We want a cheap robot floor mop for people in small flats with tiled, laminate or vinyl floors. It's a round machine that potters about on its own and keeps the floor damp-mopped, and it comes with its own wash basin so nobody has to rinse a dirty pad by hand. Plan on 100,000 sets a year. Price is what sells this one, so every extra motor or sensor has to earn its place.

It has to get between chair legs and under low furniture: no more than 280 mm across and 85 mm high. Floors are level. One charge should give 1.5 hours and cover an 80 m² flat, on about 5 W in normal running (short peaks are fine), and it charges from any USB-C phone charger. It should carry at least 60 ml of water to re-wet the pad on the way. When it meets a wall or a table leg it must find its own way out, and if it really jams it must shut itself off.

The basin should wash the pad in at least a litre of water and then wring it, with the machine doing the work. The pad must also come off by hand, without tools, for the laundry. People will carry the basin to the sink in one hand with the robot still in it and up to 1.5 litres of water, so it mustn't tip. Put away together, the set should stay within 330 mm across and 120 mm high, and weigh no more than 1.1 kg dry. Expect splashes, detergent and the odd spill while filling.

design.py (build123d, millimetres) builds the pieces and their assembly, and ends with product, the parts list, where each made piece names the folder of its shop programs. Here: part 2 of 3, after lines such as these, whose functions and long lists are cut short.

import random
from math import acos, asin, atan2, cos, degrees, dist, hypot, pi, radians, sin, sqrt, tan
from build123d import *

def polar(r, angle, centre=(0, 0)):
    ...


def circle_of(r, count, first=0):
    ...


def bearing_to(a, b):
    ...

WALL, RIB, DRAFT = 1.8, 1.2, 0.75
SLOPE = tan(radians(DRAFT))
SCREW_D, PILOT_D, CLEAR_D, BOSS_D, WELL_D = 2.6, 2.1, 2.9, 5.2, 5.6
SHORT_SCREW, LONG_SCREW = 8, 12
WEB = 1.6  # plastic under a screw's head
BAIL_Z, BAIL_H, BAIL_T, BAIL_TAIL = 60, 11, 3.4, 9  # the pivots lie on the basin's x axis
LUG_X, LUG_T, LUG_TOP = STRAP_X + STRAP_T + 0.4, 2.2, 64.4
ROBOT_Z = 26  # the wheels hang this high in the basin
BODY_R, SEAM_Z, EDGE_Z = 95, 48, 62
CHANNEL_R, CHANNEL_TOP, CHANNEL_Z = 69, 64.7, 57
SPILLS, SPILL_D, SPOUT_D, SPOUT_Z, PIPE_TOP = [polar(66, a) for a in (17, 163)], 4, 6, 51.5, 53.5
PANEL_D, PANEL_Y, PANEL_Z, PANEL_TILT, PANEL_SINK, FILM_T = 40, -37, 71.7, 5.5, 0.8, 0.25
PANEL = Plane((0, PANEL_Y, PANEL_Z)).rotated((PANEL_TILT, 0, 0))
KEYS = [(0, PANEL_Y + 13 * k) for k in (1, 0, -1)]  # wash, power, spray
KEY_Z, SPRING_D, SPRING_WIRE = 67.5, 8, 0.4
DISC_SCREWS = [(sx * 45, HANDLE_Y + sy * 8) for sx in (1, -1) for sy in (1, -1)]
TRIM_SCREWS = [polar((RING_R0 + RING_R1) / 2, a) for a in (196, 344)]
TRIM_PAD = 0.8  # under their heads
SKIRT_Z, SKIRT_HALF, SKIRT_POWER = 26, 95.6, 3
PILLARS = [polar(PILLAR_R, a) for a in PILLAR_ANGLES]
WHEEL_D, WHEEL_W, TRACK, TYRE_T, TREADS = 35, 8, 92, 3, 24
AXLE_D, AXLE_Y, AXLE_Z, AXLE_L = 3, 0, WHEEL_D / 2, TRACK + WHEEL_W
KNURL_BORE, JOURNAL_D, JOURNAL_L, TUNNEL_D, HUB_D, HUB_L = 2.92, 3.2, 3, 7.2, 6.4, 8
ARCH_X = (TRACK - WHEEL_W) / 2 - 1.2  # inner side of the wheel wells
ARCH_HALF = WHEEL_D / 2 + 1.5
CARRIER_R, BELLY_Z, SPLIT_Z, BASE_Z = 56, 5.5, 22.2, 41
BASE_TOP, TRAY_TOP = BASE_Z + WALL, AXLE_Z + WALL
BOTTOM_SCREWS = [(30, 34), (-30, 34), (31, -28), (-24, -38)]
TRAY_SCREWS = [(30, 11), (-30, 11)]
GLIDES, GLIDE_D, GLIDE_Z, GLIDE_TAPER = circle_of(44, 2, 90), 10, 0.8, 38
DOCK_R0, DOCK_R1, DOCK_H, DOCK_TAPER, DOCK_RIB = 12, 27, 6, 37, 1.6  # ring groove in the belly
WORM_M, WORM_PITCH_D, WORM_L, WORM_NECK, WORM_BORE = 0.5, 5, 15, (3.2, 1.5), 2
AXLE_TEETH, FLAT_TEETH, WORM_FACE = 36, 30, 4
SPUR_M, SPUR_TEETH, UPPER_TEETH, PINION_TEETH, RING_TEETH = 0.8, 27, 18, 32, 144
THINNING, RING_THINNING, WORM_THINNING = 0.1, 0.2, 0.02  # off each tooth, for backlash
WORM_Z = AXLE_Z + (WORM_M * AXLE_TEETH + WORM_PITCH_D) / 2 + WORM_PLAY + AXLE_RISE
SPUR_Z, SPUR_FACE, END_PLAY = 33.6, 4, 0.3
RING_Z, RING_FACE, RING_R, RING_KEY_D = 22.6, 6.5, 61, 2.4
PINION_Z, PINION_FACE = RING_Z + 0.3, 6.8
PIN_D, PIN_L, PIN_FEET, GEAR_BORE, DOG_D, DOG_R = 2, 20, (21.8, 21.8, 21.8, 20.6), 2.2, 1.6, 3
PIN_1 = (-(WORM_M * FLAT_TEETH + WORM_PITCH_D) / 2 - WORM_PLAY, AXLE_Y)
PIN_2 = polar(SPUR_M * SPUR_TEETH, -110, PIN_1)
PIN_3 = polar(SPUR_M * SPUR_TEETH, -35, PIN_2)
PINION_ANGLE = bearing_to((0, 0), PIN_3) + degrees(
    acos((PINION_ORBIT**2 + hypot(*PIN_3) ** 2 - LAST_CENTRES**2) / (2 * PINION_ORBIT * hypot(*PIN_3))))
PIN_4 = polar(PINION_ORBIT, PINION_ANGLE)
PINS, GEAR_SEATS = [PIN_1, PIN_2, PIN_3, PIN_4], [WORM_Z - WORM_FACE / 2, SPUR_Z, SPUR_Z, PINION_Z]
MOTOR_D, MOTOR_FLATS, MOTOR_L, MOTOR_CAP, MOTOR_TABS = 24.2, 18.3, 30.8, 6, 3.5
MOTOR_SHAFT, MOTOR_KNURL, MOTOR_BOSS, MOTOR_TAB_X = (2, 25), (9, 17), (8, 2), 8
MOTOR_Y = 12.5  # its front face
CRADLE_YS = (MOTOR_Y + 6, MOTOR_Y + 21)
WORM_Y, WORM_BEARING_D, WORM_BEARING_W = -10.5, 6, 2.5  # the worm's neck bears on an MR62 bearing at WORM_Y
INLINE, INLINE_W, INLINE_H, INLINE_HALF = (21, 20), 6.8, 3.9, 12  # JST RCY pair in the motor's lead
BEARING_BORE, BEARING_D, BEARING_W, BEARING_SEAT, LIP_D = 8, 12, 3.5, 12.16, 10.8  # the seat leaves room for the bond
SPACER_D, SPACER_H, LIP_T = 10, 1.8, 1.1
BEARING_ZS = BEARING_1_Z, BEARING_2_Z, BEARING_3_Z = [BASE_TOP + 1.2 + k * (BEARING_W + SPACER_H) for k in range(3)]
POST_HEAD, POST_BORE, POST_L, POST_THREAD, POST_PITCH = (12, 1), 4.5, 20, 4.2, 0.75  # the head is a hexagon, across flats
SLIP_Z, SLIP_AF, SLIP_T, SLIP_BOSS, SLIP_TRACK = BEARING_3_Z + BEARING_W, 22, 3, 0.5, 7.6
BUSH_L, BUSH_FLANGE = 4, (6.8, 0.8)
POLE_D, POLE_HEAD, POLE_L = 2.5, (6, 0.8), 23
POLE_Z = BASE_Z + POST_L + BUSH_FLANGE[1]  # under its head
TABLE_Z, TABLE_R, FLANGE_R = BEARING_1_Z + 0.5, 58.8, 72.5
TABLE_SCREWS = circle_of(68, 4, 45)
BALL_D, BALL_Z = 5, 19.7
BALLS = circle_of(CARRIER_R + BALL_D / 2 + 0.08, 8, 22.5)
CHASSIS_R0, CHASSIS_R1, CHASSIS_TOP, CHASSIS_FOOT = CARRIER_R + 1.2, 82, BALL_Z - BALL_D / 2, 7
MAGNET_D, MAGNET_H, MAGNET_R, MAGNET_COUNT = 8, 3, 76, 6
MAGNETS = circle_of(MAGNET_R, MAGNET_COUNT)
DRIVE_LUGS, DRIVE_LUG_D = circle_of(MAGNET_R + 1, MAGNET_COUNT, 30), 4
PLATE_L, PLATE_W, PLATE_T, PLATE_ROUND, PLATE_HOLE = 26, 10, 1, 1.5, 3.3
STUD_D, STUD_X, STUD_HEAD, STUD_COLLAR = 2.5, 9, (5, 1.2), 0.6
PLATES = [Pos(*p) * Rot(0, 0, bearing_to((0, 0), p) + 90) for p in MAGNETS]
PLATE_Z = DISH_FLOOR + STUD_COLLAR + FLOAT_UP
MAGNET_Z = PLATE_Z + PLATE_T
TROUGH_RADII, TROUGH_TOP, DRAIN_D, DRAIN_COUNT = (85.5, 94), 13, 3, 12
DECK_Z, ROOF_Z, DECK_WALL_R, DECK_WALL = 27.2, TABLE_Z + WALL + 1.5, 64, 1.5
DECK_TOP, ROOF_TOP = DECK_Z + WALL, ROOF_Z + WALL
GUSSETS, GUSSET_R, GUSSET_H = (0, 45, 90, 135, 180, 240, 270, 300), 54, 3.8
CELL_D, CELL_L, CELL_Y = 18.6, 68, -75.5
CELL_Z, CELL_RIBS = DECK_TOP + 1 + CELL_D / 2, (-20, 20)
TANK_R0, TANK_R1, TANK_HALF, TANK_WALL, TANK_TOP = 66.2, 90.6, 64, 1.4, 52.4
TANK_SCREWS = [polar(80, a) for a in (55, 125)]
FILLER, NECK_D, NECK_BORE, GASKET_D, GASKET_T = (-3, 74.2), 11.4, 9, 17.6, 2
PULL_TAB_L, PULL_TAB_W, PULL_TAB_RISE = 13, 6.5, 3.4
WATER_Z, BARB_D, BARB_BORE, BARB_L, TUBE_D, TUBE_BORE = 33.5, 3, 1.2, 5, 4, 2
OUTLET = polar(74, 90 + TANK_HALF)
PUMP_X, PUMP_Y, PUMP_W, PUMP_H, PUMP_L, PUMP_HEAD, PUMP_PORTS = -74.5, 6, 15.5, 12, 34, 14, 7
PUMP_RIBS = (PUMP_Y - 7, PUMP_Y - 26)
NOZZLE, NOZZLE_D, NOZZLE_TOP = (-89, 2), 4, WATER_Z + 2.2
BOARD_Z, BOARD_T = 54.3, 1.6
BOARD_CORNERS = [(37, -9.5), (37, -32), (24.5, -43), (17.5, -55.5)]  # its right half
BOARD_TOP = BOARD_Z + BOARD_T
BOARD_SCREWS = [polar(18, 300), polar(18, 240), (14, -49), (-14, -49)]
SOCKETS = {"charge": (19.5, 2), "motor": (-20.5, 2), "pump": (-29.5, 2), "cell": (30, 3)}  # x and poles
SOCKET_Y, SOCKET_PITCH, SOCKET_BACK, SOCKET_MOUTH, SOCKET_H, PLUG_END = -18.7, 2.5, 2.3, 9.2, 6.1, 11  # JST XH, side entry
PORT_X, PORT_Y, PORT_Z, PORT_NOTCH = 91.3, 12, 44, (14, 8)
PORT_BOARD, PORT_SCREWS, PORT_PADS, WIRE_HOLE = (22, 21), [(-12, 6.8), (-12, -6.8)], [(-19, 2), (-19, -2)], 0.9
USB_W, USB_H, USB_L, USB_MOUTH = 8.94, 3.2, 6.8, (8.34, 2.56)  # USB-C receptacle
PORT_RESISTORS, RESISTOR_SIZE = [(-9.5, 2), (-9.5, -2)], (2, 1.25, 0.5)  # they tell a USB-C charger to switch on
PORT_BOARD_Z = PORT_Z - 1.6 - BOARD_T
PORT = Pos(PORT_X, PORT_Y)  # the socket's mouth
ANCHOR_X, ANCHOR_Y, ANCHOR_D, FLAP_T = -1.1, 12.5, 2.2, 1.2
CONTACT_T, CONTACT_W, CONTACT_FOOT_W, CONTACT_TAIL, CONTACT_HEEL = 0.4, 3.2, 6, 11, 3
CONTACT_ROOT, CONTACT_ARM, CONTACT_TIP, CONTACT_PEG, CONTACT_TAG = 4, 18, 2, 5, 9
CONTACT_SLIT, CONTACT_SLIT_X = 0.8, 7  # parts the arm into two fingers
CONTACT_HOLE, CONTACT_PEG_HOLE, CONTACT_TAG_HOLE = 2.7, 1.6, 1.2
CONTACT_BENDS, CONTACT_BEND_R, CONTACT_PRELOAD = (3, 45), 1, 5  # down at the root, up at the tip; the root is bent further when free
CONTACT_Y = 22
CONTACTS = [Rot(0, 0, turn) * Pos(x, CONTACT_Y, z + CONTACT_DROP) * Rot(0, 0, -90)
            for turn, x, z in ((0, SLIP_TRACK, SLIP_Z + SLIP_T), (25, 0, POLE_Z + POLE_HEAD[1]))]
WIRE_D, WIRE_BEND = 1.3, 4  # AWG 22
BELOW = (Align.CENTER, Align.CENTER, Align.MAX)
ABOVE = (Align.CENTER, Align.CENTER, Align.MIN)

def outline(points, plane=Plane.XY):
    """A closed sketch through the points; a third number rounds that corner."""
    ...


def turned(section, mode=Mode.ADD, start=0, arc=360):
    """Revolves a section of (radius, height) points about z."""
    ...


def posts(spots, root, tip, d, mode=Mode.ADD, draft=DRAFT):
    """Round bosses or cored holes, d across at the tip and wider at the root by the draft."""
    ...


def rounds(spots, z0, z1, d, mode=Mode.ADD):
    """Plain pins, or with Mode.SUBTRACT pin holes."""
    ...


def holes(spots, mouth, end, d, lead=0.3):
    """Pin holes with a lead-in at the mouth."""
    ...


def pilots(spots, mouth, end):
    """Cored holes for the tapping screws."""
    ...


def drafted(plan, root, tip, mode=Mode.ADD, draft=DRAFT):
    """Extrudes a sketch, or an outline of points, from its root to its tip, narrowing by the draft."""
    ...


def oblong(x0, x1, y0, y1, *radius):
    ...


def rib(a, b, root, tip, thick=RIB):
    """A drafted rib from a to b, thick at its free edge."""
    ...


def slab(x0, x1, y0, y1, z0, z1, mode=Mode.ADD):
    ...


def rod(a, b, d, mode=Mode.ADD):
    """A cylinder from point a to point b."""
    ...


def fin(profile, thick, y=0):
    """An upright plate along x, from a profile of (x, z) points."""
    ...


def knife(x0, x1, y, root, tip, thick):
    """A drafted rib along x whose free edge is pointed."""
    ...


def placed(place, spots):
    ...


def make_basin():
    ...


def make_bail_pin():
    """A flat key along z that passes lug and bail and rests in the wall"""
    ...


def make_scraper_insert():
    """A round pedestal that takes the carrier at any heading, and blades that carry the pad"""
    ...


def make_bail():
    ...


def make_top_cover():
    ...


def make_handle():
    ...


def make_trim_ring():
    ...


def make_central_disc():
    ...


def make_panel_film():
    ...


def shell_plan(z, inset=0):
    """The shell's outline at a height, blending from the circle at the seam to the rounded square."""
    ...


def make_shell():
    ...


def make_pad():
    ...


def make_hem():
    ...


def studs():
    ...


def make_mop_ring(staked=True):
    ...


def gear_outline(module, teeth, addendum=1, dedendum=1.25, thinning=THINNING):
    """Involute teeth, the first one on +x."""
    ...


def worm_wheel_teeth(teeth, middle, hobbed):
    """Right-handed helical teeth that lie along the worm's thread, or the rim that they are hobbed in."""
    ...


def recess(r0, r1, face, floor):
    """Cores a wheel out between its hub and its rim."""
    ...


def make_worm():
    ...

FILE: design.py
def make_axle_worm_wheel(hobbed=True):
    half = WORM_FACE / 2
    with BuildPart() as wheel:
        worm_wheel_teeth(AXLE_TEETH, 0, hobbed)
        for side in (1, -1):
            recess(HUB_D / 2 + 0.1, WORM_M * AXLE_TEETH / 2 - 2.2, side * half, side * 0.9)
        posts([(0, 0)], half, HUB_L, HUB_D - 0.2)
        holes([(0, 0)], -half, HUB_L, KNURL_BORE)
    return wheel.part


def make_flat_worm_wheel(hobbed=True):
    top = SPUR_Z - WORM_Z + WORM_FACE / 2
    with BuildPart() as wheel:
        worm_wheel_teeth(FLAT_TEETH, WORM_FACE / 2, hobbed)
        recess(BOSS_D / 2, WORM_M * FLAT_TEETH / 2 - 2.2, 0, WORM_FACE - 2.2)
        rounds([(0, 0)], WORM_FACE, top, 2 * DOG_R + DOG_D + 0.6)
        rounds(circle_of(DOG_R, 3), top, top + 2.4, DOG_D)  # dogs that turn the first spur gear
        chamfer(wheel.edges().group_by(Axis.Z)[-1], 0.3)
        holes([(0, 0)], top, 0, GEAR_BORE)
    return wheel.part


def make_spur_gear():
    with BuildPart() as gear:
        extrude(gear_outline(SPUR_M, SPUR_TEETH), SPUR_FACE)
        for face, floor in ((0, 1), (SPUR_FACE, SPUR_FACE - 1)):
            recess(DOG_R + 2, SPUR_M * SPUR_TEETH / 2 - 2.8, face, floor)
        holes([(0, 0)], SPUR_FACE, 0, GEAR_BORE)
        rounds(circle_of(DOG_R, 3), 0, SPUR_FACE, DOG_D - 0.09, Mode.SUBTRACT)
    return gear.part


def make_compound_gear():
    top = SPUR_Z + SPUR_FACE - PINION_Z
    with BuildPart() as gear:
        extrude(gear_outline(SPUR_M, PINION_TEETH), PINION_FACE)
        extrude(gear_outline(SPUR_M, UPPER_TEETH).moved(Pos(0, 0, PINION_FACE)), top - PINION_FACE)
        recess(BOSS_D / 2, SPUR_M * PINION_TEETH / 2 - 2.8, 0, PINION_FACE - WALL)
        recess(BOSS_D / 2, SPUR_M * UPPER_TEETH / 2 - 2.5, top, PINION_FACE)
        holes([(0, 0)], top, 0, GEAR_BORE)
    return gear.part


def make_ring_gear():
    with BuildPart() as ring:
        turned([(0, 0), (RING_R + RING_FACE * SLOPE, 0), (RING_R, RING_FACE - 0.5), (RING_R - 0.5, RING_FACE), (0, RING_FACE)])
        extrude(gear_outline(SPUR_M, RING_TEETH, 1.5, 0.9, -RING_THINNING), RING_FACE, mode=Mode.SUBTRACT)
        posts(circle_of(RING_R + 0.3, 4, 45), RING_FACE, 0, RING_KEY_D + 0.1, Mode.SUBTRACT)
    return ring.part


# ---------------------------------------------------------------- carrier

def make_axle():
    with BuildPart() as axle:
        Cylinder(AXLE_D / 2, AXLE_L)  # knurled under the wheels and the worm wheel
        chamfer(axle.edges().filter_by(GeomType.CIRCLE), 0.3)
    return axle.part


def tyre_seat():
    """The wheel's rim from one side to the other, with a bead that keys the tyre."""
    r, half = WHEEL_D / 2 - TYRE_T, WHEEL_W / 2
    return [(r - 0.1, -half), (r, -1), (r + 0.6, -0.6), (r + 0.6, 0.6), (r, 1), (r - 0.1, half)]


def make_wheel_hub():
    half, inner = WHEEL_W / 2, TRACK / 2 - ARCH_X - END_PLAY
    with BuildPart() as hub:
        turned([(0, -half), *tyre_seat(), (0, half)])
        for side in (1, -1):
            recess(HUB_D / 2, WHEEL_D / 2 - TYRE_T - 1.6, side * half, side * 0.9)
        rounds([(0, 0)], -half, -inner, HUB_D - 1)
        holes([(0, 0)], -inner, half, KNURL_BORE)
    return hub.part


def make_tyre():
    r, half = WHEEL_D / 2, WHEEL_W / 2
    with BuildPart() as tyre:
        turned([*tyre_seat(), (r - 0.1, half, 1), (r, 0), (r - 0.1, -half, 1)])
        for side in (1, -1):  # two staggered rows of tread grooves
            posts(circle_of(r + 0.2, TREADS, 90 / TREADS * side), side * half, side * 0.6, 2, Mode.SUBTRACT, 1.5)
    return tyre.part


def motor_outline(plane, d, flats):
    with BuildSketch(plane) as can:
        Circle(d / 2)
        Rectangle(d + 1, flats, mode=Mode.INTERSECT)
    return can.sketch


def cradle(root, tip):
    """Two ribs that hold the motor by its can and its flats."""
    with BuildPart() as ribs:
        for y in CRADLE_YS:
            rib((-MOTOR_D / 2 - 2.4, y), (MOTOR_D / 2 + 2.4, y), root, tip)
        extrude(motor_outline(Plane((0, 0, WORM_Z), (1, 0, 0), (0, -1, 0)), MOTOR_D + 0.1, MOTOR_FLATS), CARRIER_R, both=True,
                mode=Mode.SUBTRACT)
    return ribs.part


def worm_rest(root, tip):
    """Half of the seat of the worm's end bearing, with a shoulder that takes the worm's thrust."""
    back = WORM_Y - WORM_BEARING_W
    with BuildPart() as rest:
        rib((-4.4, back + 0.4), (4.4, back + 0.4), root, tip, 3)
        rod((0, WORM_Y, WORM_Z), (0, back, WORM_Z), WORM_BEARING_D + 0.04, Mode.SUBTRACT)
        rod((0, back, WORM_Z), (0, back - 3, WORM_Z), WORM_BEARING_D - 1.6, Mode.SUBTRACT)
    return rest.part


def make_mounting_base():
    edge, (head_d, head_h) = SPLIT_Z + 0.2, POST_HEAD
    with BuildPart() as base:
        turned([(0, BASE_Z), (CARRIER_R - WALL - 0.25, BASE_Z, 0.8), (CARRIER_R - WALL, edge), (CARRIER_R, edge),
                (CARRIER_R - 0.3, BASE_TOP, 2), (head_d / 2 + 3.5, BASE_TOP), (head_d / 2 + 2, BASE_TOP + 0.6),
                (SPACER_D / 2, BASE_TOP + 0.6), (SPACER_D / 2, BEARING_1_Z), (0, BEARING_1_Z)])
        with BuildSketch(Plane.XY.offset(BASE_Z)):  # keys the post's head
            RegularPolygon(head_d / 2 + 0.1, 6, major_radius=False)
        extrude(amount=head_h, mode=Mode.SUBTRACT)
        holes([(0, 0)], BASE_Z + head_h, BEARING_1_Z, BEARING_BORE - 0.05)
        # window where the compound gear reaches the ring gear
        drafted(placed(Rot(0, 0, PINION_ANGLE), oblong(CARRIER_R - 6, CARRIER_R + 2, -12.5, 12.5)), edge - 1,
                SPUR_Z + SPUR_FACE + 0.7, Mode.SUBTRACT, 3)
        posts(PINS, BASE_Z, SPUR_Z + SPUR_FACE + END_PLAY, BOSS_D - 0.4)
        for pin, foot in zip(PINS, PIN_FEET):
            holes([pin], SPUR_Z + SPUR_FACE + END_PLAY, foot + PIN_L, PIN_D - 0.03)
        for spots, foot in ((BOTTOM_SCREWS, AXLE_Z), (TRAY_SCREWS, TRAY_TOP)):
            posts(spots, BASE_Z, foot, BOSS_D)
            pilots(spots, foot, foot + SHORT_SCREW)
            posts(spots, BASE_TOP, foot + SHORT_SCREW, 2.8, Mode.SUBTRACT)
        add(cradle(BASE_Z, WORM_Z + 0.2))
        add(worm_rest(BASE_Z, WORM_Z + 0.1))
        x, y = INLINE
        for side in (1, -1):  # bay of the motor's plug
            rib((x + side * (INLINE_W / 2 + 0.75), y - 7), (x + side * (INLINE_W / 2 + 0.75), y + 7), BASE_Z, BASE_Z - INLINE_H)
            rib((x - 2, y + side * (INLINE_HALF + 0.75)), (x + 2, y + side * (INLINE_HALF + 0.75)), BASE_Z, BASE_Z - 1)
        # wheel wells, shut off from the motor's room on all sides; their walls stand on the motor cover and take the axle's load
        with BuildPart():
            for side in (1, -1):
                drafted(oblong(side * (ARCH_X - 1.8), side * (CARRIER_R + 2), AXLE_Y - ARCH_HALF - 1.8, AXLE_Y + ARCH_HALF + 1.8),
                        BASE_Z, TRAY_TOP)
                drafted(oblong(side * (ARCH_X - 0.3), side * (CARRIER_R + 4), AXLE_Y - ARCH_HALF - 0.3, AXLE_Y + ARCH_HALF + 0.3),
                        TRAY_TOP, BASE_Z, Mode.SUBTRACT)
            rod((-CARRIER_R, AXLE_Y, AXLE_Z), (CARRIER_R, AXLE_Y, AXLE_Z), TUNNEL_D + 0.3, Mode.SUBTRACT)
            turned([(0, TRAY_TOP), (CARRIER_R - WALL - 0.2, TRAY_TOP), (CARRIER_R - WALL - 0.1, edge), (CARRIER_R - 1, edge),
                    (CARRIER_R - 1.2, BASE_Z), (0, BASE_Z)], Mode.INTERSECT)
    return base.part


def make_motor_cover():
    with BuildPart() as tray:
        rounds([(0, 0)], AXLE_Z, TRAY_TOP, 2 * (CARRIER_R - WALL - 0.35))
        with BuildPart():  # tunnel over the axle
            rod((-ARCH_X, AXLE_Y, AXLE_Z), (ARCH_X, AXLE_Y, AXLE_Z), TUNNEL_D)
            split(bisect_by=Plane.XY.offset(AXLE_Z))
        for pin, top, foot in zip(PINS, GEAR_SEATS, PIN_FEET):  # each boss carries a gear; its blind hole shuts the pin in
            posts([pin], TRAY_TOP, top, BOSS_D - 0.4)
            posts([pin], top, foot - 0.3, PIN_D + 0.1, Mode.SUBTRACT, 0.55)
        inner = ARCH_X - JOURNAL_L
        rod((-inner, AXLE_Y, AXLE_Z), (inner, AXLE_Y, AXLE_Z), JOURNAL_D + 0.8, Mode.SUBTRACT)
        rod((-ARCH_X, AXLE_Y, AXLE_Z), (ARCH_X, AXLE_Y, AXLE_Z), JOURNAL_D, Mode.SUBTRACT)
        reach = WORM_M * AXLE_TEETH / 2 + 1.2
        drafted(oblong(-WORM_FACE / 2 - 0.7, HUB_L + 0.7, AXLE_Y - reach, AXLE_Y + reach), AXLE_Z + 4.5, AXLE_Z - 0.5, Mode.SUBTRACT)
        for side in (1, -1):
            drafted(oblong(side * (ARCH_X - 0.1), side * 2 * CARRIER_R, AXLE_Y - ARCH_HALF, AXLE_Y + ARCH_HALF),
                    AXLE_Z + 4.5, AXLE_Z - 0.5, Mode.SUBTRACT)
        add(cradle(TRAY_TOP, WORM_Z))
        add(worm_rest(TRAY_TOP, WORM_Z))
        rib((INLINE[0], INLINE[1] - 5), (INLINE[0], INLINE[1] + 5), TRAY_TOP, BASE_Z - INLINE_H - 0.1)  # keeps the plug in its bay
        rib((-9, MOTOR_Y - 0.8), (9, MOTOR_Y - 0.8), TRAY_TOP, WORM_Z)
        rod((0, MOTOR_Y - 2, WORM_Z), (0, MOTOR_Y, WORM_Z), MOTOR_BOSS[0] + 0.1, Mode.SUBTRACT)
        rib((-5.5, MOTOR_Y + MOTOR_L + 0.75), (5.5, MOTOR_Y + MOTOR_L + 0.75), TRAY_TOP, WORM_Z - 5)
        rounds(BOTTOM_SCREWS, AXLE_Z, TRAY_TOP, BOSS_D + 0.2, Mode.SUBTRACT)
        rounds(TRAY_SCREWS, AXLE_Z, TRAY_TOP, CLEAR_D, Mode.SUBTRACT)
    return tray.part


def screw_wells(spots, underside, floor, top):
    """Hollow pillars that take a screw from below."""
    posts(spots, floor, top, WELL_D + 2.8)
    posts(spots, underside, top - WEB, WELL_D, Mode.SUBTRACT)
    rounds(spots, top - WEB, top, CLEAR_D, Mode.SUBTRACT)


def make_bottom_cover():
    floor = BELLY_Z + WALL
    with BuildPart() as cover:
        # the top of the wall is the track of the eight balls
        turned([(0, BELLY_Z), (CARRIER_R - 0.22, BELLY_Z, 2), (CARRIER_R, SPLIT_Z), (CARRIER_R - WALL + 0.3, SPLIT_Z),
                (CARRIER_R - WALL, SPLIT_Z - 0.5), (CARRIER_R - WALL - 0.2, floor), (0, floor)])
        for side in (1, -1):
            x = side * (ARCH_X - RIB / 2 - 0.15)
            ends = [AXLE_Y + way * (ARCH_HALF + 0.8) for way in (1, -1)]
            with BuildPart():
                rib((x, ends[0] + 0.3), (x, ends[1] - 0.3), floor, AXLE_Z)
                for y in ends:
                    rib((x, y), (side * CARRIER_R, y), floor, AXLE_Z)
                rounds([(0, 0)], floor, AXLE_Z, 2 * CARRIER_R - WALL - 0.2, Mode.INTERSECT)
            x = side * (ARCH_X - JOURNAL_L / 2)
            rib((x, AXLE_Y - 4), (x, AXLE_Y + 4), floor, AXLE_Z, JOURNAL_L - 0.1)
            extrude(outline(oblong(side * (ARCH_X + 0.4), side * ((TRACK + WHEEL_W) / 2 + 1), AXLE_Y - 15.5, AXLE_Y + 15.5, 1),
                            Plane.XY.offset(BELLY_Z)), WALL, mode=Mode.SUBTRACT)
        rod((-TRACK / 2, AXLE_Y, AXLE_Z), (TRACK / 2, AXLE_Y, AXLE_Z), JOURNAL_D, Mode.SUBTRACT)
        screw_wells(BOTTOM_SCREWS, BELLY_Z, floor, AXLE_Z)
        # ring groove for the basin's pedestal, with two pointed dogs
        roof, lean = BELLY_Z + DOCK_H, DOCK_H * tan(radians(DOCK_TAPER))
        turned([(DOCK_R0 - 1.6, floor), (DOCK_R1 + 1, floor), (DOCK_R1 + 1 - lean, roof + WALL), (DOCK_R0 - 0.6, roof + WALL)])
        with BuildPart(mode=Mode.SUBTRACT):
            turned([(DOCK_R0, BELLY_Z), (DOCK_R1, BELLY_Z), (DOCK_R1 - lean, roof), (DOCK_R0 + 1, roof)])
            with BuildPart(mode=Mode.SUBTRACT):
                for side in (1, -1):
                    knife(min(0, side * DOCK_R1), max(0, side * DOCK_R1), -side * (DOCK_RIB + 0.1), roof, BELLY_Z + 0.4, DOCK_RIB)
        # two glides that keep the robot level on its one axle; they and the worm wheel's pit have drain holes
        posts(GLIDES, BELLY_Z, GLIDE_Z, GLIDE_D, draft=GLIDE_TAPER)
        posts(GLIDES, floor, GLIDE_Z + WALL, GLIDE_D - WALL, Mode.SUBTRACT, GLIDE_TAPER)
        rounds([(6, AXLE_Y), *[(x + GLIDE_D / 2 - 0.4, y) for x, y in GLIDES]], 0, floor, DRAIN_D, Mode.SUBTRACT)
    return cover.part


def make_post():
    (head_d, head_h), r, bore = POST_HEAD, BEARING_BORE / 2, POST_BORE / 2
    with BuildPart() as post:  # the shank has the bore of an MR128 bearing; its end is threaded M8 x 0.75
        with BuildSketch():
            RegularPolygon(head_d / 2, 6, major_radius=False)
            Circle(bore, mode=Mode.SUBTRACT)
        extrude(amount=head_h)
        turned([(bore, head_h), (r, head_h), (r, POST_L - 0.5), (r - 0.5, POST_L), (bore + 0.3, POST_L), (bore, POST_L - 0.3)])
    return post.part


def make_post_bush():
    (flange_d, flange_h), r, bore = BUSH_FLANGE, POST_BORE / 2 + 0.05, POLE_D / 2 - 0.01
    with BuildPart() as bush:
        turned([(bore, 0.3 - BUSH_L), (bore + 0.15, -BUSH_L), (r - 0.2, -BUSH_L), (r, 0.4 - BUSH_L), (r, 0), (flange_d / 2, 0),
                (flange_d / 2, flange_h), (bore + 0.3, flange_h), (bore, flange_h - 0.3)])
    return bush.part


def make_pole_pin():
    (head_d, head_h), r = POLE_HEAD, POLE_D / 2
    with BuildPart() as pin:  # knurled where it sits in the bushes
        turned([(0, -POLE_L), (r - 0.3, -POLE_L), (r, 0.3 - POLE_L), (r, 0), (head_d / 2, 0), (head_d / 2, head_h, 0.3), (0, head_h)])
    return pin.part


def make_slip_ring():
    """The post's nut, M8 x 0.75 with a locking patch; a contact spring runs on its flat top, in contact grease."""
    with BuildPart() as ring:
        Cylinder(SPACER_D / 2, SLIP_BOSS, align=ABOVE)
        with BuildSketch(Plane.XY.offset(SLIP_BOSS)):
            RegularPolygon(SLIP_AF / 2, 6, major_radius=False)
        extrude(amount=SLIP_T - SLIP_BOSS)
        holes([(0, 0)], 0, SLIP_T, BEARING_BORE, 0.1)
    return ring.part


def make_spacer():
    with BuildPart() as spacer:
        Cylinder(SPACER_D / 2, SPACER_H, align=ABOVE)
        Hole(BEARING_BORE / 2 + 0.05)
    return spacer.part


# ---------------------------------------------------------------- turning plate

def make_turntable():
    ring_top, seat, bore, hub_top = RING_Z + RING_FACE, RING_R - 0.02, BEARING_SEAT / 2, BEARING_1_Z + BEARING_W
    with BuildPart() as table:
        turned([(bore + 2, hub_top + LIP_T), (LIP_D / 2, hub_top + LIP_T), (LIP_D / 2, hub_top), (bore, hub_top), (bore, TABLE_Z + 0.4),
                (bore + 0.4, TABLE_Z), (TABLE_R, TABLE_Z, 0.8), (TABLE_R + 0.2, ring_top), (seat, ring_top),
                (seat + RING_FACE * SLOPE, RING_Z), (FLANGE_R - RIB, RING_Z), (FLANGE_R - RIB + 0.3, RING_Z - 1.5),
                (FLANGE_R, RING_Z - 1.5), (FLANGE_R, RING_Z + WALL), (seat + WALL + 0.1, RING_Z + WALL),
                (seat + WALL, ring_top + WALL, 1), (TABLE_R + WALL + 0.2, ring_top + WALL), (TABLE_R + WALL, TABLE_Z + WALL, 2.6),
                (bore + 2.1, TABLE_Z + WALL)])
        posts(circle_of(RING_R + 0.3, 4, 45), ring_top, RING_Z, RING_KEY_D)  # keys of the ring gear
        posts(TABLE_SCREWS, RING_Z, CHASSIS_TOP, BOSS_D)  # screwed from below, so that no head passes under the deck
        pilots(TABLE_SCREWS, CHASSIS_TOP, RING_Z + WALL)
    return table.part


def make_chassis():
    under, r0 = CHASSIS_TOP - WALL, CHASSIS_R0
    with BuildPart() as chassis:
        turned([(r0 - 1, RING_Z), (r0 + WALL - 0.1, RING_Z), (r0 + WALL, CHASSIS_TOP), (CHASSIS_R1, CHASSIS_TOP, 1),
                (CHASSIS_R1, under - 1), (CHASSIS_R1 - RIB, under - 1), (CHASSIS_R1 - RIB, under), (r0 + WALL, under),
                (r0 + WALL - 0.1, CHASSIS_FOOT + 0.5), (r0 + WALL - 0.5, CHASSIS_FOOT), (r0 - 1, CHASSIS_FOOT)])
        posts(BALLS, CHASSIS_TOP, RING_Z, BALL_D + 3.3)
        turned([(0, RING_Z), (r0 + 0.1, RING_Z), (r0, CHASSIS_TOP - 0.5), (r0 + 0.15, CHASSIS_FOOT), (0, CHASSIS_FOOT)], Mode.SUBTRACT)
        posts(BALLS, RING_Z, CHASSIS_TOP, BALL_D + 0.5, Mode.SUBTRACT)
        rounds(TABLE_SCREWS, under, CHASSIS_TOP, CLEAR_D, Mode.SUBTRACT)
        posts(MAGNETS, under, MAGNET_Z + 0.2, MAGNET_D + 2.8)
        holes(MAGNETS, MAGNET_Z + 0.2, MAGNET_Z + MAGNET_H, MAGNET_D + 0.1)
        rounds(studs(), under, CHASSIS_TOP, STUD_HEAD[0] + 1.6, Mode.SUBTRACT)
        holes(DRIVE_LUGS, under, CHASSIS_TOP, DRIVE_LUG_D + 0.9)
    return chassis.part


def make_iron_plate():
    with BuildPart() as plate:
        extrude(outline(oblong(-PLATE_L / 2, PLATE_L / 2, -PLATE_W / 2, PLATE_W / 2, PLATE_ROUND)), PLATE_T)
        rounds([(STUD_X, 0), (-STUD_X, 0)], 0, PLATE_T, PLATE_HOLE, Mode.SUBTRACT)
    return plate.part


# ---------------------------------------------------------------- deck and water

def make_deck():
    wall_r, bore, mouth, hub_top = DECK_WALL_R + DECK_WALL, BEARING_SEAT / 2, BEARING_2_Z + 0.1, BEARING_3_Z + BEARING_W - 0.3
    with BuildPart() as deck:
        extrude(shell_plan(DECK_TOP, 2.5), -WALL)
        turned([(0, DECK_TOP), (wall_r + 0.3, DECK_TOP), (wall_r, ROOF_TOP, 2.3), (bore + 5.3, ROOF_TOP), (bore + 5.2, mouth + WALL, 1),
                (bore + 2.1, mouth + WALL), (bore + 2, hub_top), (0, hub_top)])
        with BuildPart(mode=Mode.PRIVATE) as gusset:  # these stiffen the roof round the hub
            rib((bore + 1, 0), (GUSSET_R, 0), ROOF_TOP, ROOF_TOP + GUSSET_H)
            add(fin([(bore + 10, ROOF_TOP + GUSSET_H), (GUSSET_R + 1, ROOF_TOP + 0.4), (GUSSET_R + 1, BOARD_Z), (bore + 10, BOARD_Z)], 4),
                mode=Mode.SUBTRACT)
        for angle in GUSSETS:
            add(gusset.part, rotation=(0, 0, angle))
        posts(SPILLS, DECK_TOP, PIPE_TOP, SPOUT_D + 3.2)  # pipes under the top cover's spouts
        screw_wells(PILLARS, DECK_Z, DECK_TOP, SEAM_Z - WALL)
        with BuildPart():  # cell bay
            for x in CELL_RIBS:
                rib((x, CELL_Y - CELL_D / 2 - 2), (x, CELL_Y + CELL_D / 2 + 2), DECK_TOP, CELL_Z)
            rod((-CELL_L, CELL_Y, CELL_Z + 0.3), (CELL_L, CELL_Y, CELL_Z + 0.3), CELL_D + 0.6, Mode.SUBTRACT)
        for x in (CELL_L / 2 + 1, -CELL_L / 2 - 1):
            rib((x, CELL_Y - 6), (x, CELL_Y + 6), DECK_TOP, CELL_Z + 2)
        for y in PUMP_RIBS:  # pump bay
            for side in (1, -1):
                rib((PUMP_X + side * (PUMP_W / 2 + 0.05), y), (PUMP_X + side * (PUMP_W / 2 + 2.8), y), DECK_TOP, DECK_TOP + 9)
        for y in (PUMP_Y + 0.7, PUMP_Y - PUMP_L - 0.7):
            rib((PUMP_X - 3, y), (PUMP_X + 3, y), DECK_TOP, DECK_TOP + 2)
        holes([NOZZLE], DECK_TOP, DECK_Z, NOZZLE_D - 0.05)
        rounds(TANK_SCREWS, DECK_Z, DECK_TOP, CLEAR_D, Mode.SUBTRACT)
        for angle in (90 - TANK_HALF, 90 + TANK_HALF):  # ribs that place the tank
            side = -1 if angle < 90 else 1
            rib(*placed(Rot(0, 0, angle), [(TANK_R0 + 12, side * 0.6), (TANK_R0 + 20, side * 0.6)]), DECK_TOP, DECK_TOP + 2.5)
        posts(BOARD_SCREWS, ROOF_TOP, BOARD_Z, BOSS_D)
        pilots(BOARD_SCREWS, BOARD_Z, ROOF_Z)
        posts(placed(PORT, PORT_SCREWS), DECK_TOP, PORT_BOARD_Z, BOSS_D)
        pilots(placed(PORT, PORT_SCREWS), PORT_BOARD_Z, DECK_TOP - 0.5)
        for place in CONTACTS:
            screw, peg, tail = placed(place, [(0, 0), (-CONTACT_PEG, 0), (-CONTACT_PEG - 1.6, 0)])
            z = place.position.Z
            posts([screw], ROOF_TOP, z, BOSS_D)
            rib(screw, tail, ROOF_TOP, z, 2)
            rounds([peg], z, z + 1.2, 1.5)
            pilots([screw], z, ROOF_TOP - 0.5)
        # room for the turntable; the two bearings go in from opposite sides, against one lip
        turned([(0, DECK_Z), (DECK_WALL_R + 0.3, DECK_Z), (DECK_WALL_R, ROOF_Z, 0.8), (bore + 3.6, ROOF_Z), (bore + 3.5, mouth),
                (bore + 0.4, mouth), (bore, mouth + 0.4), (bore, BEARING_2_Z + BEARING_W), (LIP_D / 2, BEARING_2_Z + BEARING_W),
                (LIP_D / 2, BEARING_3_Z), (bore, BEARING_3_Z), (bore, hub_top - 0.4), (bore + 0.4, hub_top), (0, hub_top)], Mode.SUBTRACT)
        posts(SPILLS, DECK_Z, PIPE_TOP, SPOUT_D + 0.6, Mode.SUBTRACT)
    return deck.part


TANK_TURN = 90 - TANK_HALF  # the tank's own x axis lies along the wall that carries the outlet


def tank_plan(inset):
    with BuildSketch() as plan:
        Circle(TANK_R1 - inset)
        Circle(TANK_R0 + inset, mode=Mode.SUBTRACT)
        for angle in (180, 180 - 2 * TANK_HALF):
            side = -1 if angle == 180 else 1
            with Locations(Rot(0, 0, angle) * Pos(0, side * (inset + TANK_R1))):
                Rectangle(4 * TANK_R1, 2 * TANK_R1, mode=Mode.INTERSECT)
        fillet(plan.vertices(), 4.5 - inset)
    return plan.sketch


def make_tank():
    floor, screws = DECK_TOP + TANK_WALL, placed(Rot(0, 0, TANK_TURN), TANK_SCREWS)
    x = -hypot(*OUTLET)
    with BuildPart() as tank:
        drafted(tank_plan(0), TANK_TOP, DECK_TOP)
        rod((x, 1, WATER_Z), (x, -BARB_L, WATER_Z), BARB_D)
        chamfer(tank.edges().sort_by(Axis.Y)[0], 0.3)
        drafted(tank_plan(TANK_WALL), TANK_TOP, floor, Mode.SUBTRACT)
        rod((x, 3, WATER_Z), (x, -BARB_L, WATER_Z), BARB_BORE, Mode.SUBTRACT)
        posts(screws, floor, DECK_TOP + SHORT_SCREW + 0.6, BOSS_D + 0.2)
        pilots(screws, DECK_TOP, DECK_TOP + SHORT_SCREW - 1)
    return tank.part

def make_tank_lid():
    top = TANK_TOP + TANK_WALL
    with BuildPart() as lid:
        extrude(tank_plan(0).moved(Rot(0, 0, -TANK_TURN)).moved(Pos(0, 0, TANK_TOP)), TANK_WALL)
        with BuildSketch(Plane.XY.offset(TANK_TOP)):  # lip that places it for welding
            add(tank_plan(TANK_WALL + 0.1), rotation=-TANK_TURN)
            add(tank_plan(TANK_WALL + 1.2), rotation=-TANK_TURN, mode=Mode.SUBTRACT)
        extrude(amount=-1.5)
        rounds([FILLER], TANK_TOP, top, GASKET_D + 0.4)
        posts([FILLER], top, CHANNEL_Z, NECK_D - 0.1)
        rounds([FILLER], TANK_TOP - 1.2, TANK_TOP, NECK_D)
        posts([FILLER], CHANNEL_Z, TANK_TOP, NECK_BORE, Mode.SUBTRACT)
        rounds([FILLER], TANK_TOP - 1.2, TANK_TOP, NECK_BORE - 1.6, Mode.SUBTRACT)
    return lid.part


def make_filler_gasket():
    """Closed-cell foam at its free thickness; the top cover squeezes it by 30 % round the filler's neck."""
    with BuildPart() as gasket:
        Cylinder(GASKET_D / 2, GASKET_T, align=ABOVE)
        Hole(NECK_D / 2)
    return gasket.part


def make_filler_plug():
    r, foot = NECK_BORE / 2, TANK_TOP + 1 - CHANNEL_Z
    with BuildPart() as plug:
        turned([(r - 1.4, foot), (r - 0.3, foot), (r + 0.3, foot + 0.8), (r + 0.3, 0), (NECK_D / 2, 0), (NECK_D / 2, 1, 0.4),
                (0, 1), (0, -0.4), (r - 1.5, -0.4)])
        add(fin([(2, 0.1), (r, 0.1), (PULL_TAB_L, PULL_TAB_RISE), (PULL_TAB_L, PULL_TAB_RISE + 1.6, 0.6),  # pull tab, which stands up
                 (PULL_TAB_L - 2, PULL_TAB_RISE + 0.5), (r - 0.3, 1.3), (2, 0.9)], PULL_TAB_W))
        rounds([(-1, 0)], -0.4, 1, 1, Mode.SUBTRACT)  # vent
    return plug.part


def shell_at_port(inset):
    """The room within the shell's outer face, seen from the port."""
    with BuildPart() as room:
        loft([shell_plan(z, inset).moved((Pos(0, 0, PORT_Z) * PORT).inverse()) for z in (SKIRT_Z, SEAM_Z)], ruled=True)
    return room.part


def make_port_flap():
    wide, high = PORT_NOTCH
    with BuildPart() as flap:
        extrude(outline(oblong(-wide / 2 - 2, ANCHOR_Y + 2.5, -high / 2 - 1, high / 2 - 0.05, 1.5), Plane.YZ), 8)
        add(shell_at_port(-0.05), mode=Mode.SUBTRACT)
        # a splash cover, moulded shut so that it springs back: its bung lies in the notch, its barbed anchor in the shell
        extrude(outline(oblong(-wide / 2, wide / 2, 0.05 - high / 2, high / 2 - 0.1, 0.8), Plane.YZ.offset(4.4)), -3, taper=5)
        rod((ANCHOR_X, ANCHOR_Y, 0), (4.4, ANCHOR_Y, 0), ANCHOR_D)
        add(shell_at_port(-0.05 - FLAP_T), mode=Mode.INTERSECT)
        with Locations(Plane((ANCHOR_X, ANCHOR_Y, 0), z_dir=(-1, 0, 0))):
            Cone(ANCHOR_D / 2 + 0.45, 0.6, 2, align=ABOVE)
    return flap.part


# ---------------------------------------------------------------- boards and contacts

def control_board_outline():
    return [(-x, y) for x, y in BOARD_CORNERS] + BOARD_CORNERS[::-1]


def poles(count):
    return [SOCKET_PITCH * (k - (count - 1) / 2) for k in range(count)]


def make_control_board():
    with BuildPart() as board:
        extrude(outline(control_board_outline()), BOARD_T)
        rounds(BOARD_SCREWS, 0, BOARD_T, CLEAR_D, Mode.SUBTRACT)
        rounds([(x + dx, SOCKET_Y) for x, count in SOCKETS.values() for dx in poles(count)], 0, BOARD_T, 1, Mode.SUBTRACT)
    return board.part


def port_board_outline():
    (long, wide), nose = PORT_BOARD, PORT_NOTCH[0] / 2 - 0.6
    return [(-long, -wide / 2), (-6, -wide / 2), (-0.6, -nose), (-0.6, nose), (-6, wide / 2), (-long, wide / 2)]


def make_port_board():
    with BuildPart() as board:
        extrude(outline(port_board_outline()), BOARD_T)
        rounds(PORT_SCREWS, 0, BOARD_T, CLEAR_D, Mode.SUBTRACT)
        rounds(PORT_PADS, 0, BOARD_T, WIRE_HOLE, Mode.SUBTRACT)
    return board.part


def make_contact():
    down, up = CONTACT_BENDS
    with BuildPart() as contact:
        with BuildSketch(Plane.XZ):
            with BuildLine():
                foot = Line((-CONTACT_TAIL, CONTACT_T / 2), (CONTACT_ROOT, CONTACT_T / 2))
                root = JernArc(foot @ 1, foot % 1, CONTACT_BEND_R + CONTACT_T / 2, -down)
                arm = PolarLine(root @ 1, CONTACT_ARM, -down)
                knee = JernArc(arm @ 1, arm % 1, CONTACT_BEND_R + CONTACT_T / 2, up)
                PolarLine(knee @ 1, CONTACT_TIP, up - down)
            trace(line_width=CONTACT_T)
        extrude(amount=CONTACT_FOOT_W / 2, both=True)
        for side in (1, -1):
            slab(CONTACT_HEEL, 2 * CONTACT_Y, side * CONTACT_W / 2, side * CONTACT_FOOT_W, -5, 5, Mode.SUBTRACT)
        slab(CONTACT_SLIT_X, 2 * CONTACT_Y, -CONTACT_SLIT / 2, CONTACT_SLIT / 2, -5, 5, Mode.SUBTRACT)
        for x, d in ((0, CONTACT_HOLE), (-CONTACT_PEG, CONTACT_PEG_HOLE), (-CONTACT_TAG, CONTACT_TAG_HOLE)):
            rounds([(x, 0)], 0, CONTACT_T, d, Mode.SUBTRACT)
    return contact.part


def make_touch_spring():
    with BuildPart() as spring:
        Cylinder(SPRING_D / 2, KEY_Z - BOARD_TOP, align=ABOVE)
        Hole(SPRING_D / 2 - SPRING_WIRE)
    return spring.part


# ---------------------------------------------------------------- bought parts

def make_motor():
    (boss_d, boss_h), can = MOTOR_BOSS, MOTOR_L - MOTOR_CAP
    with BuildPart() as motor:
        extrude(motor_outline(Plane.XY, MOTOR_D, MOTOR_FLATS), -can)
        fillet(motor.faces().sort_by(Axis.Z)[-1].edges(), 0.9)
        extrude(motor_outline(Plane.XY.offset(-can), MOTOR_D - 1, MOTOR_FLATS - 1), -MOTOR_CAP)
        rounds([(0, 0)], -MOTOR_L - MOTOR_TABS / 2, boss_h, boss_d)
        rounds([(0, 0)], -boss_h - 1, boss_h, MOTOR_SHAFT[0] + 0.04, Mode.SUBTRACT)
        with Locations((-MOTOR_TAB_X, 0, -MOTOR_L), (MOTOR_TAB_X, 0, -MOTOR_L)):
            Box(0.4, 2.4, MOTOR_TABS, align=BELOW)
    return motor.part


def make_motor_shaft():
    with BuildPart() as shaft:
        rounds([(0, 0)], -MOTOR_BOSS[1] - 0.9, MOTOR_SHAFT[1], MOTOR_SHAFT[0])
        rounds([(0, 0)], *MOTOR_KNURL, MOTOR_SHAFT[0] + 0.03)  # knurled under the worm
        chamfer(shaft.edges().group_by(Axis.Z)[-1], 0.2)
    return shaft.part


def make_capacitor():
    with BuildPart() as capacitor:
        rod((-2, 0, 0), (2, 0, 0), 2.2)
        rod((0.2 - MOTOR_TAB_X, 0, 0), (MOTOR_TAB_X - 0.2, 0, 0), 0.5)
    return capacitor.part


def make_diode():
    x = MOTOR_TAB_X + 0.59
    with BuildPart() as diode:
        rod((-3.8, 0, 0), (3.8, 0, 0), 3.6)
        with BuildLine() as lead:
            FilletPolyline((x, -5), (x, 0), (-x, 0), (-x, -5), radius=1.5)
        with BuildSketch(Plane((x, -5, 0), z_dir=(0, 1, 0))):
            Circle(0.4)
        sweep(path=lead.line)
    return diode.part


def make_inline_socket():
    with BuildPart() as socket:  # JST RCY
        slab(-INLINE_W / 2, INLINE_W / 2, -INLINE_HALF, 6, -INLINE_H, 0)
        slab(0.7 - INLINE_W / 2, INLINE_W / 2 - 0.7, -2, 6, 0.6 - INLINE_H, -0.6, Mode.SUBTRACT)
        slab(0.8, 1.8, 0, 6, -INLINE_H, -1, Mode.SUBTRACT)  # keyway
    return socket.part


def make_inline_plug():
    with BuildPart() as plug:
        slab(0.69 - INLINE_W / 2, INLINE_W / 2 - 0.69, -2, INLINE_HALF, 0.59 - INLINE_H, -0.59)
        slab(-INLINE_W / 2, INLINE_W / 2, 7, INLINE_HALF, -INLINE_H, 0)
        slab(0.9, 1.7, 0.2, 7, -INLINE_H, -1)  # key
    return plug.part


def make_bearing_ring(bore, outside, width):
    with BuildPart() as ring:
        Cylinder(outside / 2, width, align=ABOVE)
        chamfer(ring.edges().filter_by(GeomType.CIRCLE), 0.15)
        Hole(bore / 2)
    return ring.part


def make_screw(length):
    with BuildPart() as screw:
        turned([(0, -length), (0.25, -length), (SCREW_D / 2, 2.1 - length), (SCREW_D / 2, 0), (2.45, 0), (2.45, 1.2),
                (1.65, 2.15), (0, 2.15)])
        for turn in (0, 90):  # cross recess
            extrude(outline([(-1.3, 2.2), (0, 0.6), (1.3, 2.2)], Plane.XZ.rotated((0, 0, turn))), 0.3, both=True, mode=Mode.SUBTRACT)
    return screw.part


def make_round(d, length, edge):
    """A dowel pin, a magnet or the cell."""
    with BuildPart() as bar:
        Cylinder(d / 2, length, align=ABOVE)
        chamfer(bar.edges().filter_by(GeomType.CIRCLE), edge)
    return bar.part


def make_ball():
    with BuildPart() as ball:
        Sphere(BALL_D / 2)
    return ball.part


def make_pump():
    port_z = WATER_Z - DECK_TOP
    with BuildPart() as pump:
        extrude(outline(oblong(-PUMP_W / 2, PUMP_W / 2, 0, PUMP_H, 1.5), Plane.XZ), PUMP_HEAD)
        extrude(motor_outline(Plane((0, -PUMP_HEAD, PUMP_H / 2), (1, 0, 0), (0, -1, 0)), PUMP_W, PUMP_H), PUMP_L - PUMP_HEAD)
        for side in (1, -1):
            rod((side * PUMP_PORTS / 2, 0, port_z), (side * PUMP_PORTS / 2, BARB_L, port_z), BARB_D)
            rod((side * PUMP_PORTS / 2, -4, port_z), (side * PUMP_PORTS / 2, BARB_L, port_z), BARB_BORE + 0.4, Mode.SUBTRACT)
            slab(side * 4.8, side * 5.2, -PUMP_L - 3.5, -PUMP_L, PUMP_H / 2 - 1, PUMP_H / 2 + 1)  # terminals
        slab(-5, 5, -6, -3, 2, PUMP_H - 2, Mode.SUBTRACT)  # diaphragm chamber
    return pump.part


def make_nozzle():
    port_z, top, reach = WATER_Z - DECK_TOP, NOZZLE_TOP - DECK_TOP, PUMP_Y + BARB_L - NOZZLE[1]
    with BuildPart() as nozzle:
        turned([(0, -4), (1, -4), (NOZZLE_D / 2, -2.5), (NOZZLE_D / 2, 0), (3, 0), (3, 1), (2.2, 1), (2.2, top, 1), (0, top)])
        rod((0, 0, port_z), (0, reach, port_z), BARB_D)
        rod((0, 0, port_z), (0, reach, port_z), BARB_BORE, Mode.SUBTRACT)
        rounds([(0, 0)], -4, port_z + 1, BARB_BORE + 0.2, Mode.SUBTRACT)
    return nozzle.part


def make_tube(corners, radius):
    """A silicone tube that is stretched over a barb at each end."""
    with BuildPart() as tube:
        with BuildLine() as path:
            FilletPolyline(corners, radius=radius)
        with BuildSketch(Plane((*corners[0], 0), z_dir=Vector(corners[1]) - Vector(corners[0]))):
            Circle(TUBE_D / 2)
            Circle(TUBE_BORE / 2, mode=Mode.SUBTRACT)
        sweep(path=path.line)
        for end, toward in (corners[:2], corners[:-3:-1]):
            inner = polar(BARB_L - 1.5, bearing_to(end, toward), end)
            rod((*end, 0), (*inner, 0), TUBE_D + 0.6)
            rod((*end, 0), (*inner, 0), BARB_D - 0.2, Mode.SUBTRACT)
    return tube.part


def make_suction_tube():
    x, heading = PUMP_X + PUMP_PORTS / 2, 180 + TANK_HALF
    corner = polar((x - OUTLET[0]) / cos(radians(heading)), heading, OUTLET)
    return make_tube([polar(1.5, heading, OUTLET), corner, (x, PUMP_Y + 1.5)], 15)


def make_spray_tube():
    x, y, turn = PUMP_X - PUMP_PORTS / 2, PUMP_Y + 1.5, PUMP_Y + BARB_L + 7
    return make_tube([(x, y), (x, turn), (NOZZLE[0], turn), (NOZZLE[0], y)], 5.4)


def make_strainer():
    r = NECK_BORE / 2
    with BuildPart() as strainer:
        turned([(0, -9), (r - 1, -9), (r - 1, 0), (r - 0.1, 0), (r - 0.1, 0.4), (r - 1.4, 0.4), (r - 1.4, -8.6), (0, -8.6)])
        with Locations((0, 0, -5)), PolarLocations(r - 1, 10):
            Box(2, 0.8, 5.5, mode=Mode.SUBTRACT)
    return strainer.part


def make_socket(count):
    half = count * SOCKET_PITCH / 2 + 1.2
    with BuildPart() as socket:
        slab(-half, half, -SOCKET_BACK, SOCKET_MOUTH, 0, SOCKET_H)
        slab(0.8 - half, half - 0.8, 3.5, SOCKET_MOUTH, 0.8, SOCKET_H - 0.9, Mode.SUBTRACT)
        slab(-0.7, 0.7, 5, SOCKET_MOUTH, 1, SOCKET_H, Mode.SUBTRACT)  # keyway
        rounds([(x, 0) for x in poles(count)], -BOARD_T - 1.5, 0, 0.8)
    return socket.part


def make_plug(count):
    half = count * SOCKET_PITCH / 2 + 1.2
    with BuildPart() as plug:
        slab(0.79 - half, half - 0.79, 3.5, PLUG_END, 0.79, SOCKET_H - 0.89)
        slab(-half, half, PLUG_END - 1, PLUG_END, 0.79, SOCKET_H)
        slab(-0.6, 0.6, 5.1, PLUG_END, 1, SOCKET_H)  # key
    return plug.part


def make_usb_socket():
    with BuildPart() as socket:
        with BuildSketch(Plane.YZ):
            RectangleRounded(USB_W, USB_H, 1.3)
        extrude(amount=-USB_L)
        with BuildSketch(Plane.YZ):
            SlotOverall(*USB_MOUTH)
        extrude(amount=-6.2, mode=Mode.SUBTRACT)
        slab(-6.2, -1.75, -6.69 / 2, 6.69 / 2, -0.35, 0.35)
    return socket.part


def make_port_resistor():
    with BuildPart() as resistor:
        Box(*RESISTOR_SIZE, align=ABOVE)
    return resistor.part


# ---------------------------------------------------------------- how the teeth stand to each other

def meshing(angle, centre, teeth, other, other_teeth):
    """Where the first tooth of the other gear points when this one's points at the angle."""
    line = bearing_to(centre, other)
    return line + 180 + ((line - angle) * teeth + 180) / other_teeth


TURN_4 = PINION_ANGLE * (1 - RING_TEETH / PINION_TEETH)
TURN_3 = meshing(TURN_4, PIN_4, UPPER_TEETH, PIN_3, SPUR_TEETH)
TURN_2 = meshing(TURN_3, PIN_3, SPUR_TEETH, PIN_2, SPUR_TEETH)
TURN_1 = meshing(TURN_2, PIN_2, SPUR_TEETH, PIN_1, SPUR_TEETH)
WORM_TURN = 180 - 360 * (AXLE_Y - WORM_Y) / (pi * WORM_M) - TURN_1 * FLAT_TEETH
AXLE_TURN = (90 - TURN_1 * FLAT_TEETH) / AXLE_TEETH

if __name__ == "__main__":
    robot = Pos(0, 0, ROBOT_Z)
    at = lambda spot, z: robot * Pos(*spot, z)
    upward, middle = Rot(180, 0, 0), (0, 0)
    on_motor = lambda y: at((0, y), WORM_Z) * Rot(90, 0, 0)
    on_axle = lambda x: at((x, AXLE_Y), AXLE_Z) * Plane.YZ.location
    wheel_places = [on_axle(TRACK / 2), on_axle(-TRACK / 2) * upward]
    screw, long_screw, spur, hub, tyre = make_screw(SHORT_SCREW), make_screw(LONG_SCREW), make_spur_gear(), make_wheel_hub(), make_tyre()
    inner_ring, outer_ring = make_bearing_ring(BEARING_BORE, SPACER_D, BEARING_W), make_bearing_ring(10.4, BEARING_D, BEARING_W)
    pin, magnet, ball, plate = make_round(PIN_D, PIN_L, 0.2), make_round(MAGNET_D, MAGNET_H, 0.2), make_ball(), make_iron_plate()
    spacer, contact, spring, bail_pin = make_spacer(), make_contact(), make_touch_spring(), make_bail_pin()
    socket, plug, bush, resistor = make_socket(2), make_plug(2), make_post_bush(), make_port_resistor()
    two_poles = [at((x, SOCKET_Y), BOARD_TOP) for x, count in SOCKETS.values() if count == 2]
    three_poles = at((SOCKETS["cell"][0], SOCKET_Y), BOARD_TOP)
    screw_places = {
        "motor cover": [at(p, AXLE_Z) * upward for p in TRAY_SCREWS],
        "bottom cover": [at(p, AXLE_Z - WEB) * upward for p in BOTTOM_SCREWS],
        "turntable": [at(p, CHASSIS_TOP - WALL) * upward for p in TABLE_SCREWS],
        "tank": [at(p, DECK_Z) * upward for p in TANK_SCREWS],
        "control board": [at(p, BOARD_TOP) for p in BOARD_SCREWS],
        "port board": [at(p, PORT_BOARD_Z + BOARD_T) for p in placed(PORT, PORT_SCREWS)],
        "contacts": [robot * place * Pos(0, 0, CONTACT_T) for place in CONTACTS],
        "top": [at(p, CHANNEL_Z - WALL - pad) * upward for spots, pad in ((TRIM_SCREWS, TRIM_PAD), (DISC_SCREWS, 0)) for p in spots],
    }

    assembly = Compound(children=[
        Pos() * make_basin(),  # Basin-1
        Pos() * make_scraper_insert(),  # Scraper insert-1
        Pos() * make_bail(),  # Bail-1
        *[Pos(s * (LUG_X + LUG_T), 0, BAIL_Z) * Rot(0, s * 90, 0) * bail_pin for s in (1, -1)],  # Bail pin
        robot * make_mounting_base(),  # Mounting base-1
        robot * make_motor_cover(),  # Motor cover-1
        robot * make_bottom_cover(),  # Bottom cover-1
        at(middle, BASE_Z) * make_post(),  # Post-1
        *[place * bush for place in (at(middle, BASE_Z + POST_L), at(middle, BASE_Z) * upward)],  # Post bush
        at(middle, POLE_Z) * make_pole_pin(),  # Pole pin-1
        at(INLINE, BASE_Z) * make_inline_socket(),  # Motor socket-1
        at(INLINE, BASE_Z) * make_inline_plug(),  # Motor plug-1
        *[at(p, foot) * pin for p, foot in zip(PINS, PIN_FEET)],  # Gear pin
        on_motor(MOTOR_Y) * make_motor(),  # Motor-1
        on_motor(MOTOR_Y) * make_motor_shaft(),  # Motor shaft-1
        at((0, MOTOR_Y + MOTOR_L + MOTOR_TABS - 0.5), WORM_Z) * make_capacitor(),  # Capacitor-1
        at((0, MOTOR_Y + MOTOR_L + MOTOR_TABS + 3), WORM_Z) * make_diode(),  # Diode-1
        on_motor(WORM_Y) * upward * Rot(0, 0, WORM_TURN) * make_worm(),  # Worm-1
        on_motor(WORM_Y) * make_bearing_ring(WORM_BORE, 3.8, WORM_BEARING_W),  # Worm bearing inner ring-1
        on_motor(WORM_Y) * make_bearing_ring(4.2, WORM_BEARING_D, WORM_BEARING_W),  # Worm bearing outer ring-1
        on_axle(0) * make_axle(),  # Axle-1
        on_axle(0) * Rot(0, 0, AXLE_TURN) * make_axle_worm_wheel(),  # Axle worm wheel-1
        *[place * hub for place in wheel_places],  # Wheel hub
        *[place * tyre for place in wheel_places],  # Tyre
        at(PIN_1, WORM_Z - WORM_FACE / 2) * Rot(0, 0, TURN_1) * make_flat_worm_wheel(),  # Flat worm wheel-1
        *[at(p, SPUR_Z) * Rot(0, 0, turn) * spur for p, turn in zip(PINS, (TURN_1, TURN_2, TURN_3))],  # Spur gear
        at(PIN_4, PINION_Z) * Rot(0, 0, TURN_4) * make_compound_gear(),  # Compound gear-1
        at(middle, RING_Z) * make_ring_gear(),  # Ring gear-1
        robot * make_turntable(),  # Turntable-1
        robot * make_chassis(),  # Chassis-1
        *[at(p, BALL_Z) * ball for p in BALLS],  # Ball
        *[at(p, MAGNET_Z) * magnet for p in MAGNETS],  # Magnet
        *[at(middle, PLATE_Z) * place * plate for place in PLATES],  # Iron plate
        robot * make_mop_ring(),  # Mop ring-1
        robot * make_pad(),  # Pad-1
        robot * make_hem(),  # Elastic hem-1
        *[at(middle, z) * inner_ring for z in BEARING_ZS],  # Bearing inner ring
        *[at(middle, z) * outer_ring for z in BEARING_ZS],  # Bearing outer ring
        *[at(middle, z + BEARING_W) * spacer for z in (BEARING_1_Z, BEARING_2_Z)],  # Spacer
        at(middle, SLIP_Z) * make_slip_ring(),  # Slip ring-1
        robot * make_deck(),  # Deck-1
        *[robot * place * contact for place in CONTACTS],  # Contact spring
        robot * Rot(0, 0, -TANK_TURN) * make_tank(),  # Tank-1
        robot * make_tank_lid(),  # Tank lid-1
        at(FILLER, TANK_TOP) * make_strainer(),  # Strainer-1
        at(FILLER, TANK_TOP + TANK_WALL) * make_filler_gasket(),  # Filler gasket-1
        at(FILLER, CHANNEL_Z) * make_filler_plug(),  # Filler plug-1
        at((PUMP_X, PUMP_Y), DECK_TOP) * make_pump(),  # Pump-1
        at(NOZZLE, DECK_TOP) * make_nozzle(),  # Nozzle-1
        at(middle, WATER_Z) * make_suction_tube(),  # Suction tube-1
        at(middle, WATER_Z) * make_spray_tube(),  # Spray tube-1
        at((-CELL_L / 2, CELL_Y), CELL_Z) * Rot(0, 90, 0) * make_round(CELL_D, CELL_L, 0.6),  # Cell-1
        at(middle, BOARD_Z) * make_control_board(),  # Control board-1
        *[at(p, BOARD_TOP) * spring for p in KEYS],  # Touch spring
        *[place * socket for place in two_poles],  # Lead socket
        *[place * plug for place in two_poles],  # Lead plug
        three_poles * make_socket(3),  # Cell socket-1
        three_poles * make_plug(3),  # Cell plug-1
        at(middle, PORT_BOARD_Z) * PORT * make_port_board(),  # Port board-1
        at(middle, PORT_Z) * PORT * make_usb_socket(),  # USB socket-1
        *[at(p, PORT_BOARD_Z + BOARD_T) * resistor for p in placed(PORT, PORT_RESISTORS)],  # Port resistor
        at(middle, PORT_Z) * PORT * make_port_flap(),  # Port flap-1
        robot * make_shell(),  # Shell-1
        robot * make_top_cover(),  # Top cover-1
        robot * make_trim_ring(),  # Trim ring-1
        robot * make_handle(),  # Handle-1
        robot * make_central_disc(),  # Central disc-1
        robot * PANEL.offset(-PANEL_SINK).location * make_panel_film(),  # Panel film-1
        *[place * screw for places in screw_places.values() for place in places],  # Screw
        *[at(p, SEAM_Z - WALL - WEB) * upward * long_screw for p in PILLARS],  # Shell screw
    ])

    def copies(name, count):
        return [f"{name}-{k + 1}" for k in range(count)]

    numbers = iter(copies("Screw", sum(map(len, screw_places.values()))))
    screws = {what: [next(numbers) for _ in places] for what, places in screw_places.items()}

    def up(x, y, z):
        return [x, y, z + ROBOT_Z]

    def moulded(folder, material, finish, **more):
        return {"folder": folder, "material": material, "finish": finish, **more}

    def bought(name, material, finish, grams):
        return {"bought": name, "material": material, "finish": finish, "grams": grams}

    def hinge(name, on, moves, where, axis, **more):
        return {"name": name, "type": "hinge", "on": on, "moves": moves, "at": where, "axis": axis, **more}

    def put(names, way=None, travel=40, **more):
        return {"put": [names] if isinstance(names, str) else names, **({"from": way, "travel": travel} if way else {}), **more}

    def lead(body, colour, corners):
        """One wire along straight runs, bent round each corner."""
        points = [Vector(up(*c)) for c in corners]
        through = [[body, list(points[0]), list((points[1] - points[0]).normalized())]]
        for a, b, c in zip(points, points[1:], points[2:]):
            before, after = (b - a).normalized(), (c - b).normalized()
            reach = WIRE_BEND * tan(radians(before.get_angle(after)) / 2)
            for spot, way in ((b - before * reach, before), (b + after * reach, after)):
                if (spot - Vector(through[-1][1])).length > 0.2:
                    through.append([body, list(spot), list(way)])
        through.append([body, list(points[-1]), list((points[-1] - points[-2]).normalized())])
        return {"d": WIRE_D, "finish": f"{colour} plastic", "through": through}

    plug_y, plug_z, low = SOCKET_Y + PLUG_END, BOARD_TOP + SOCKET_H / 2, ROOF_TOP + 1.2
    pole_x = {name: [x + dx for dx in poles(count)] for name, (x, count) in SOCKETS.items()}
    under_board = lambda x: [(x, plug_y, plug_z), (x, plug_y + 4.5, plug_z), (x, plug_y + 4.5, low)]
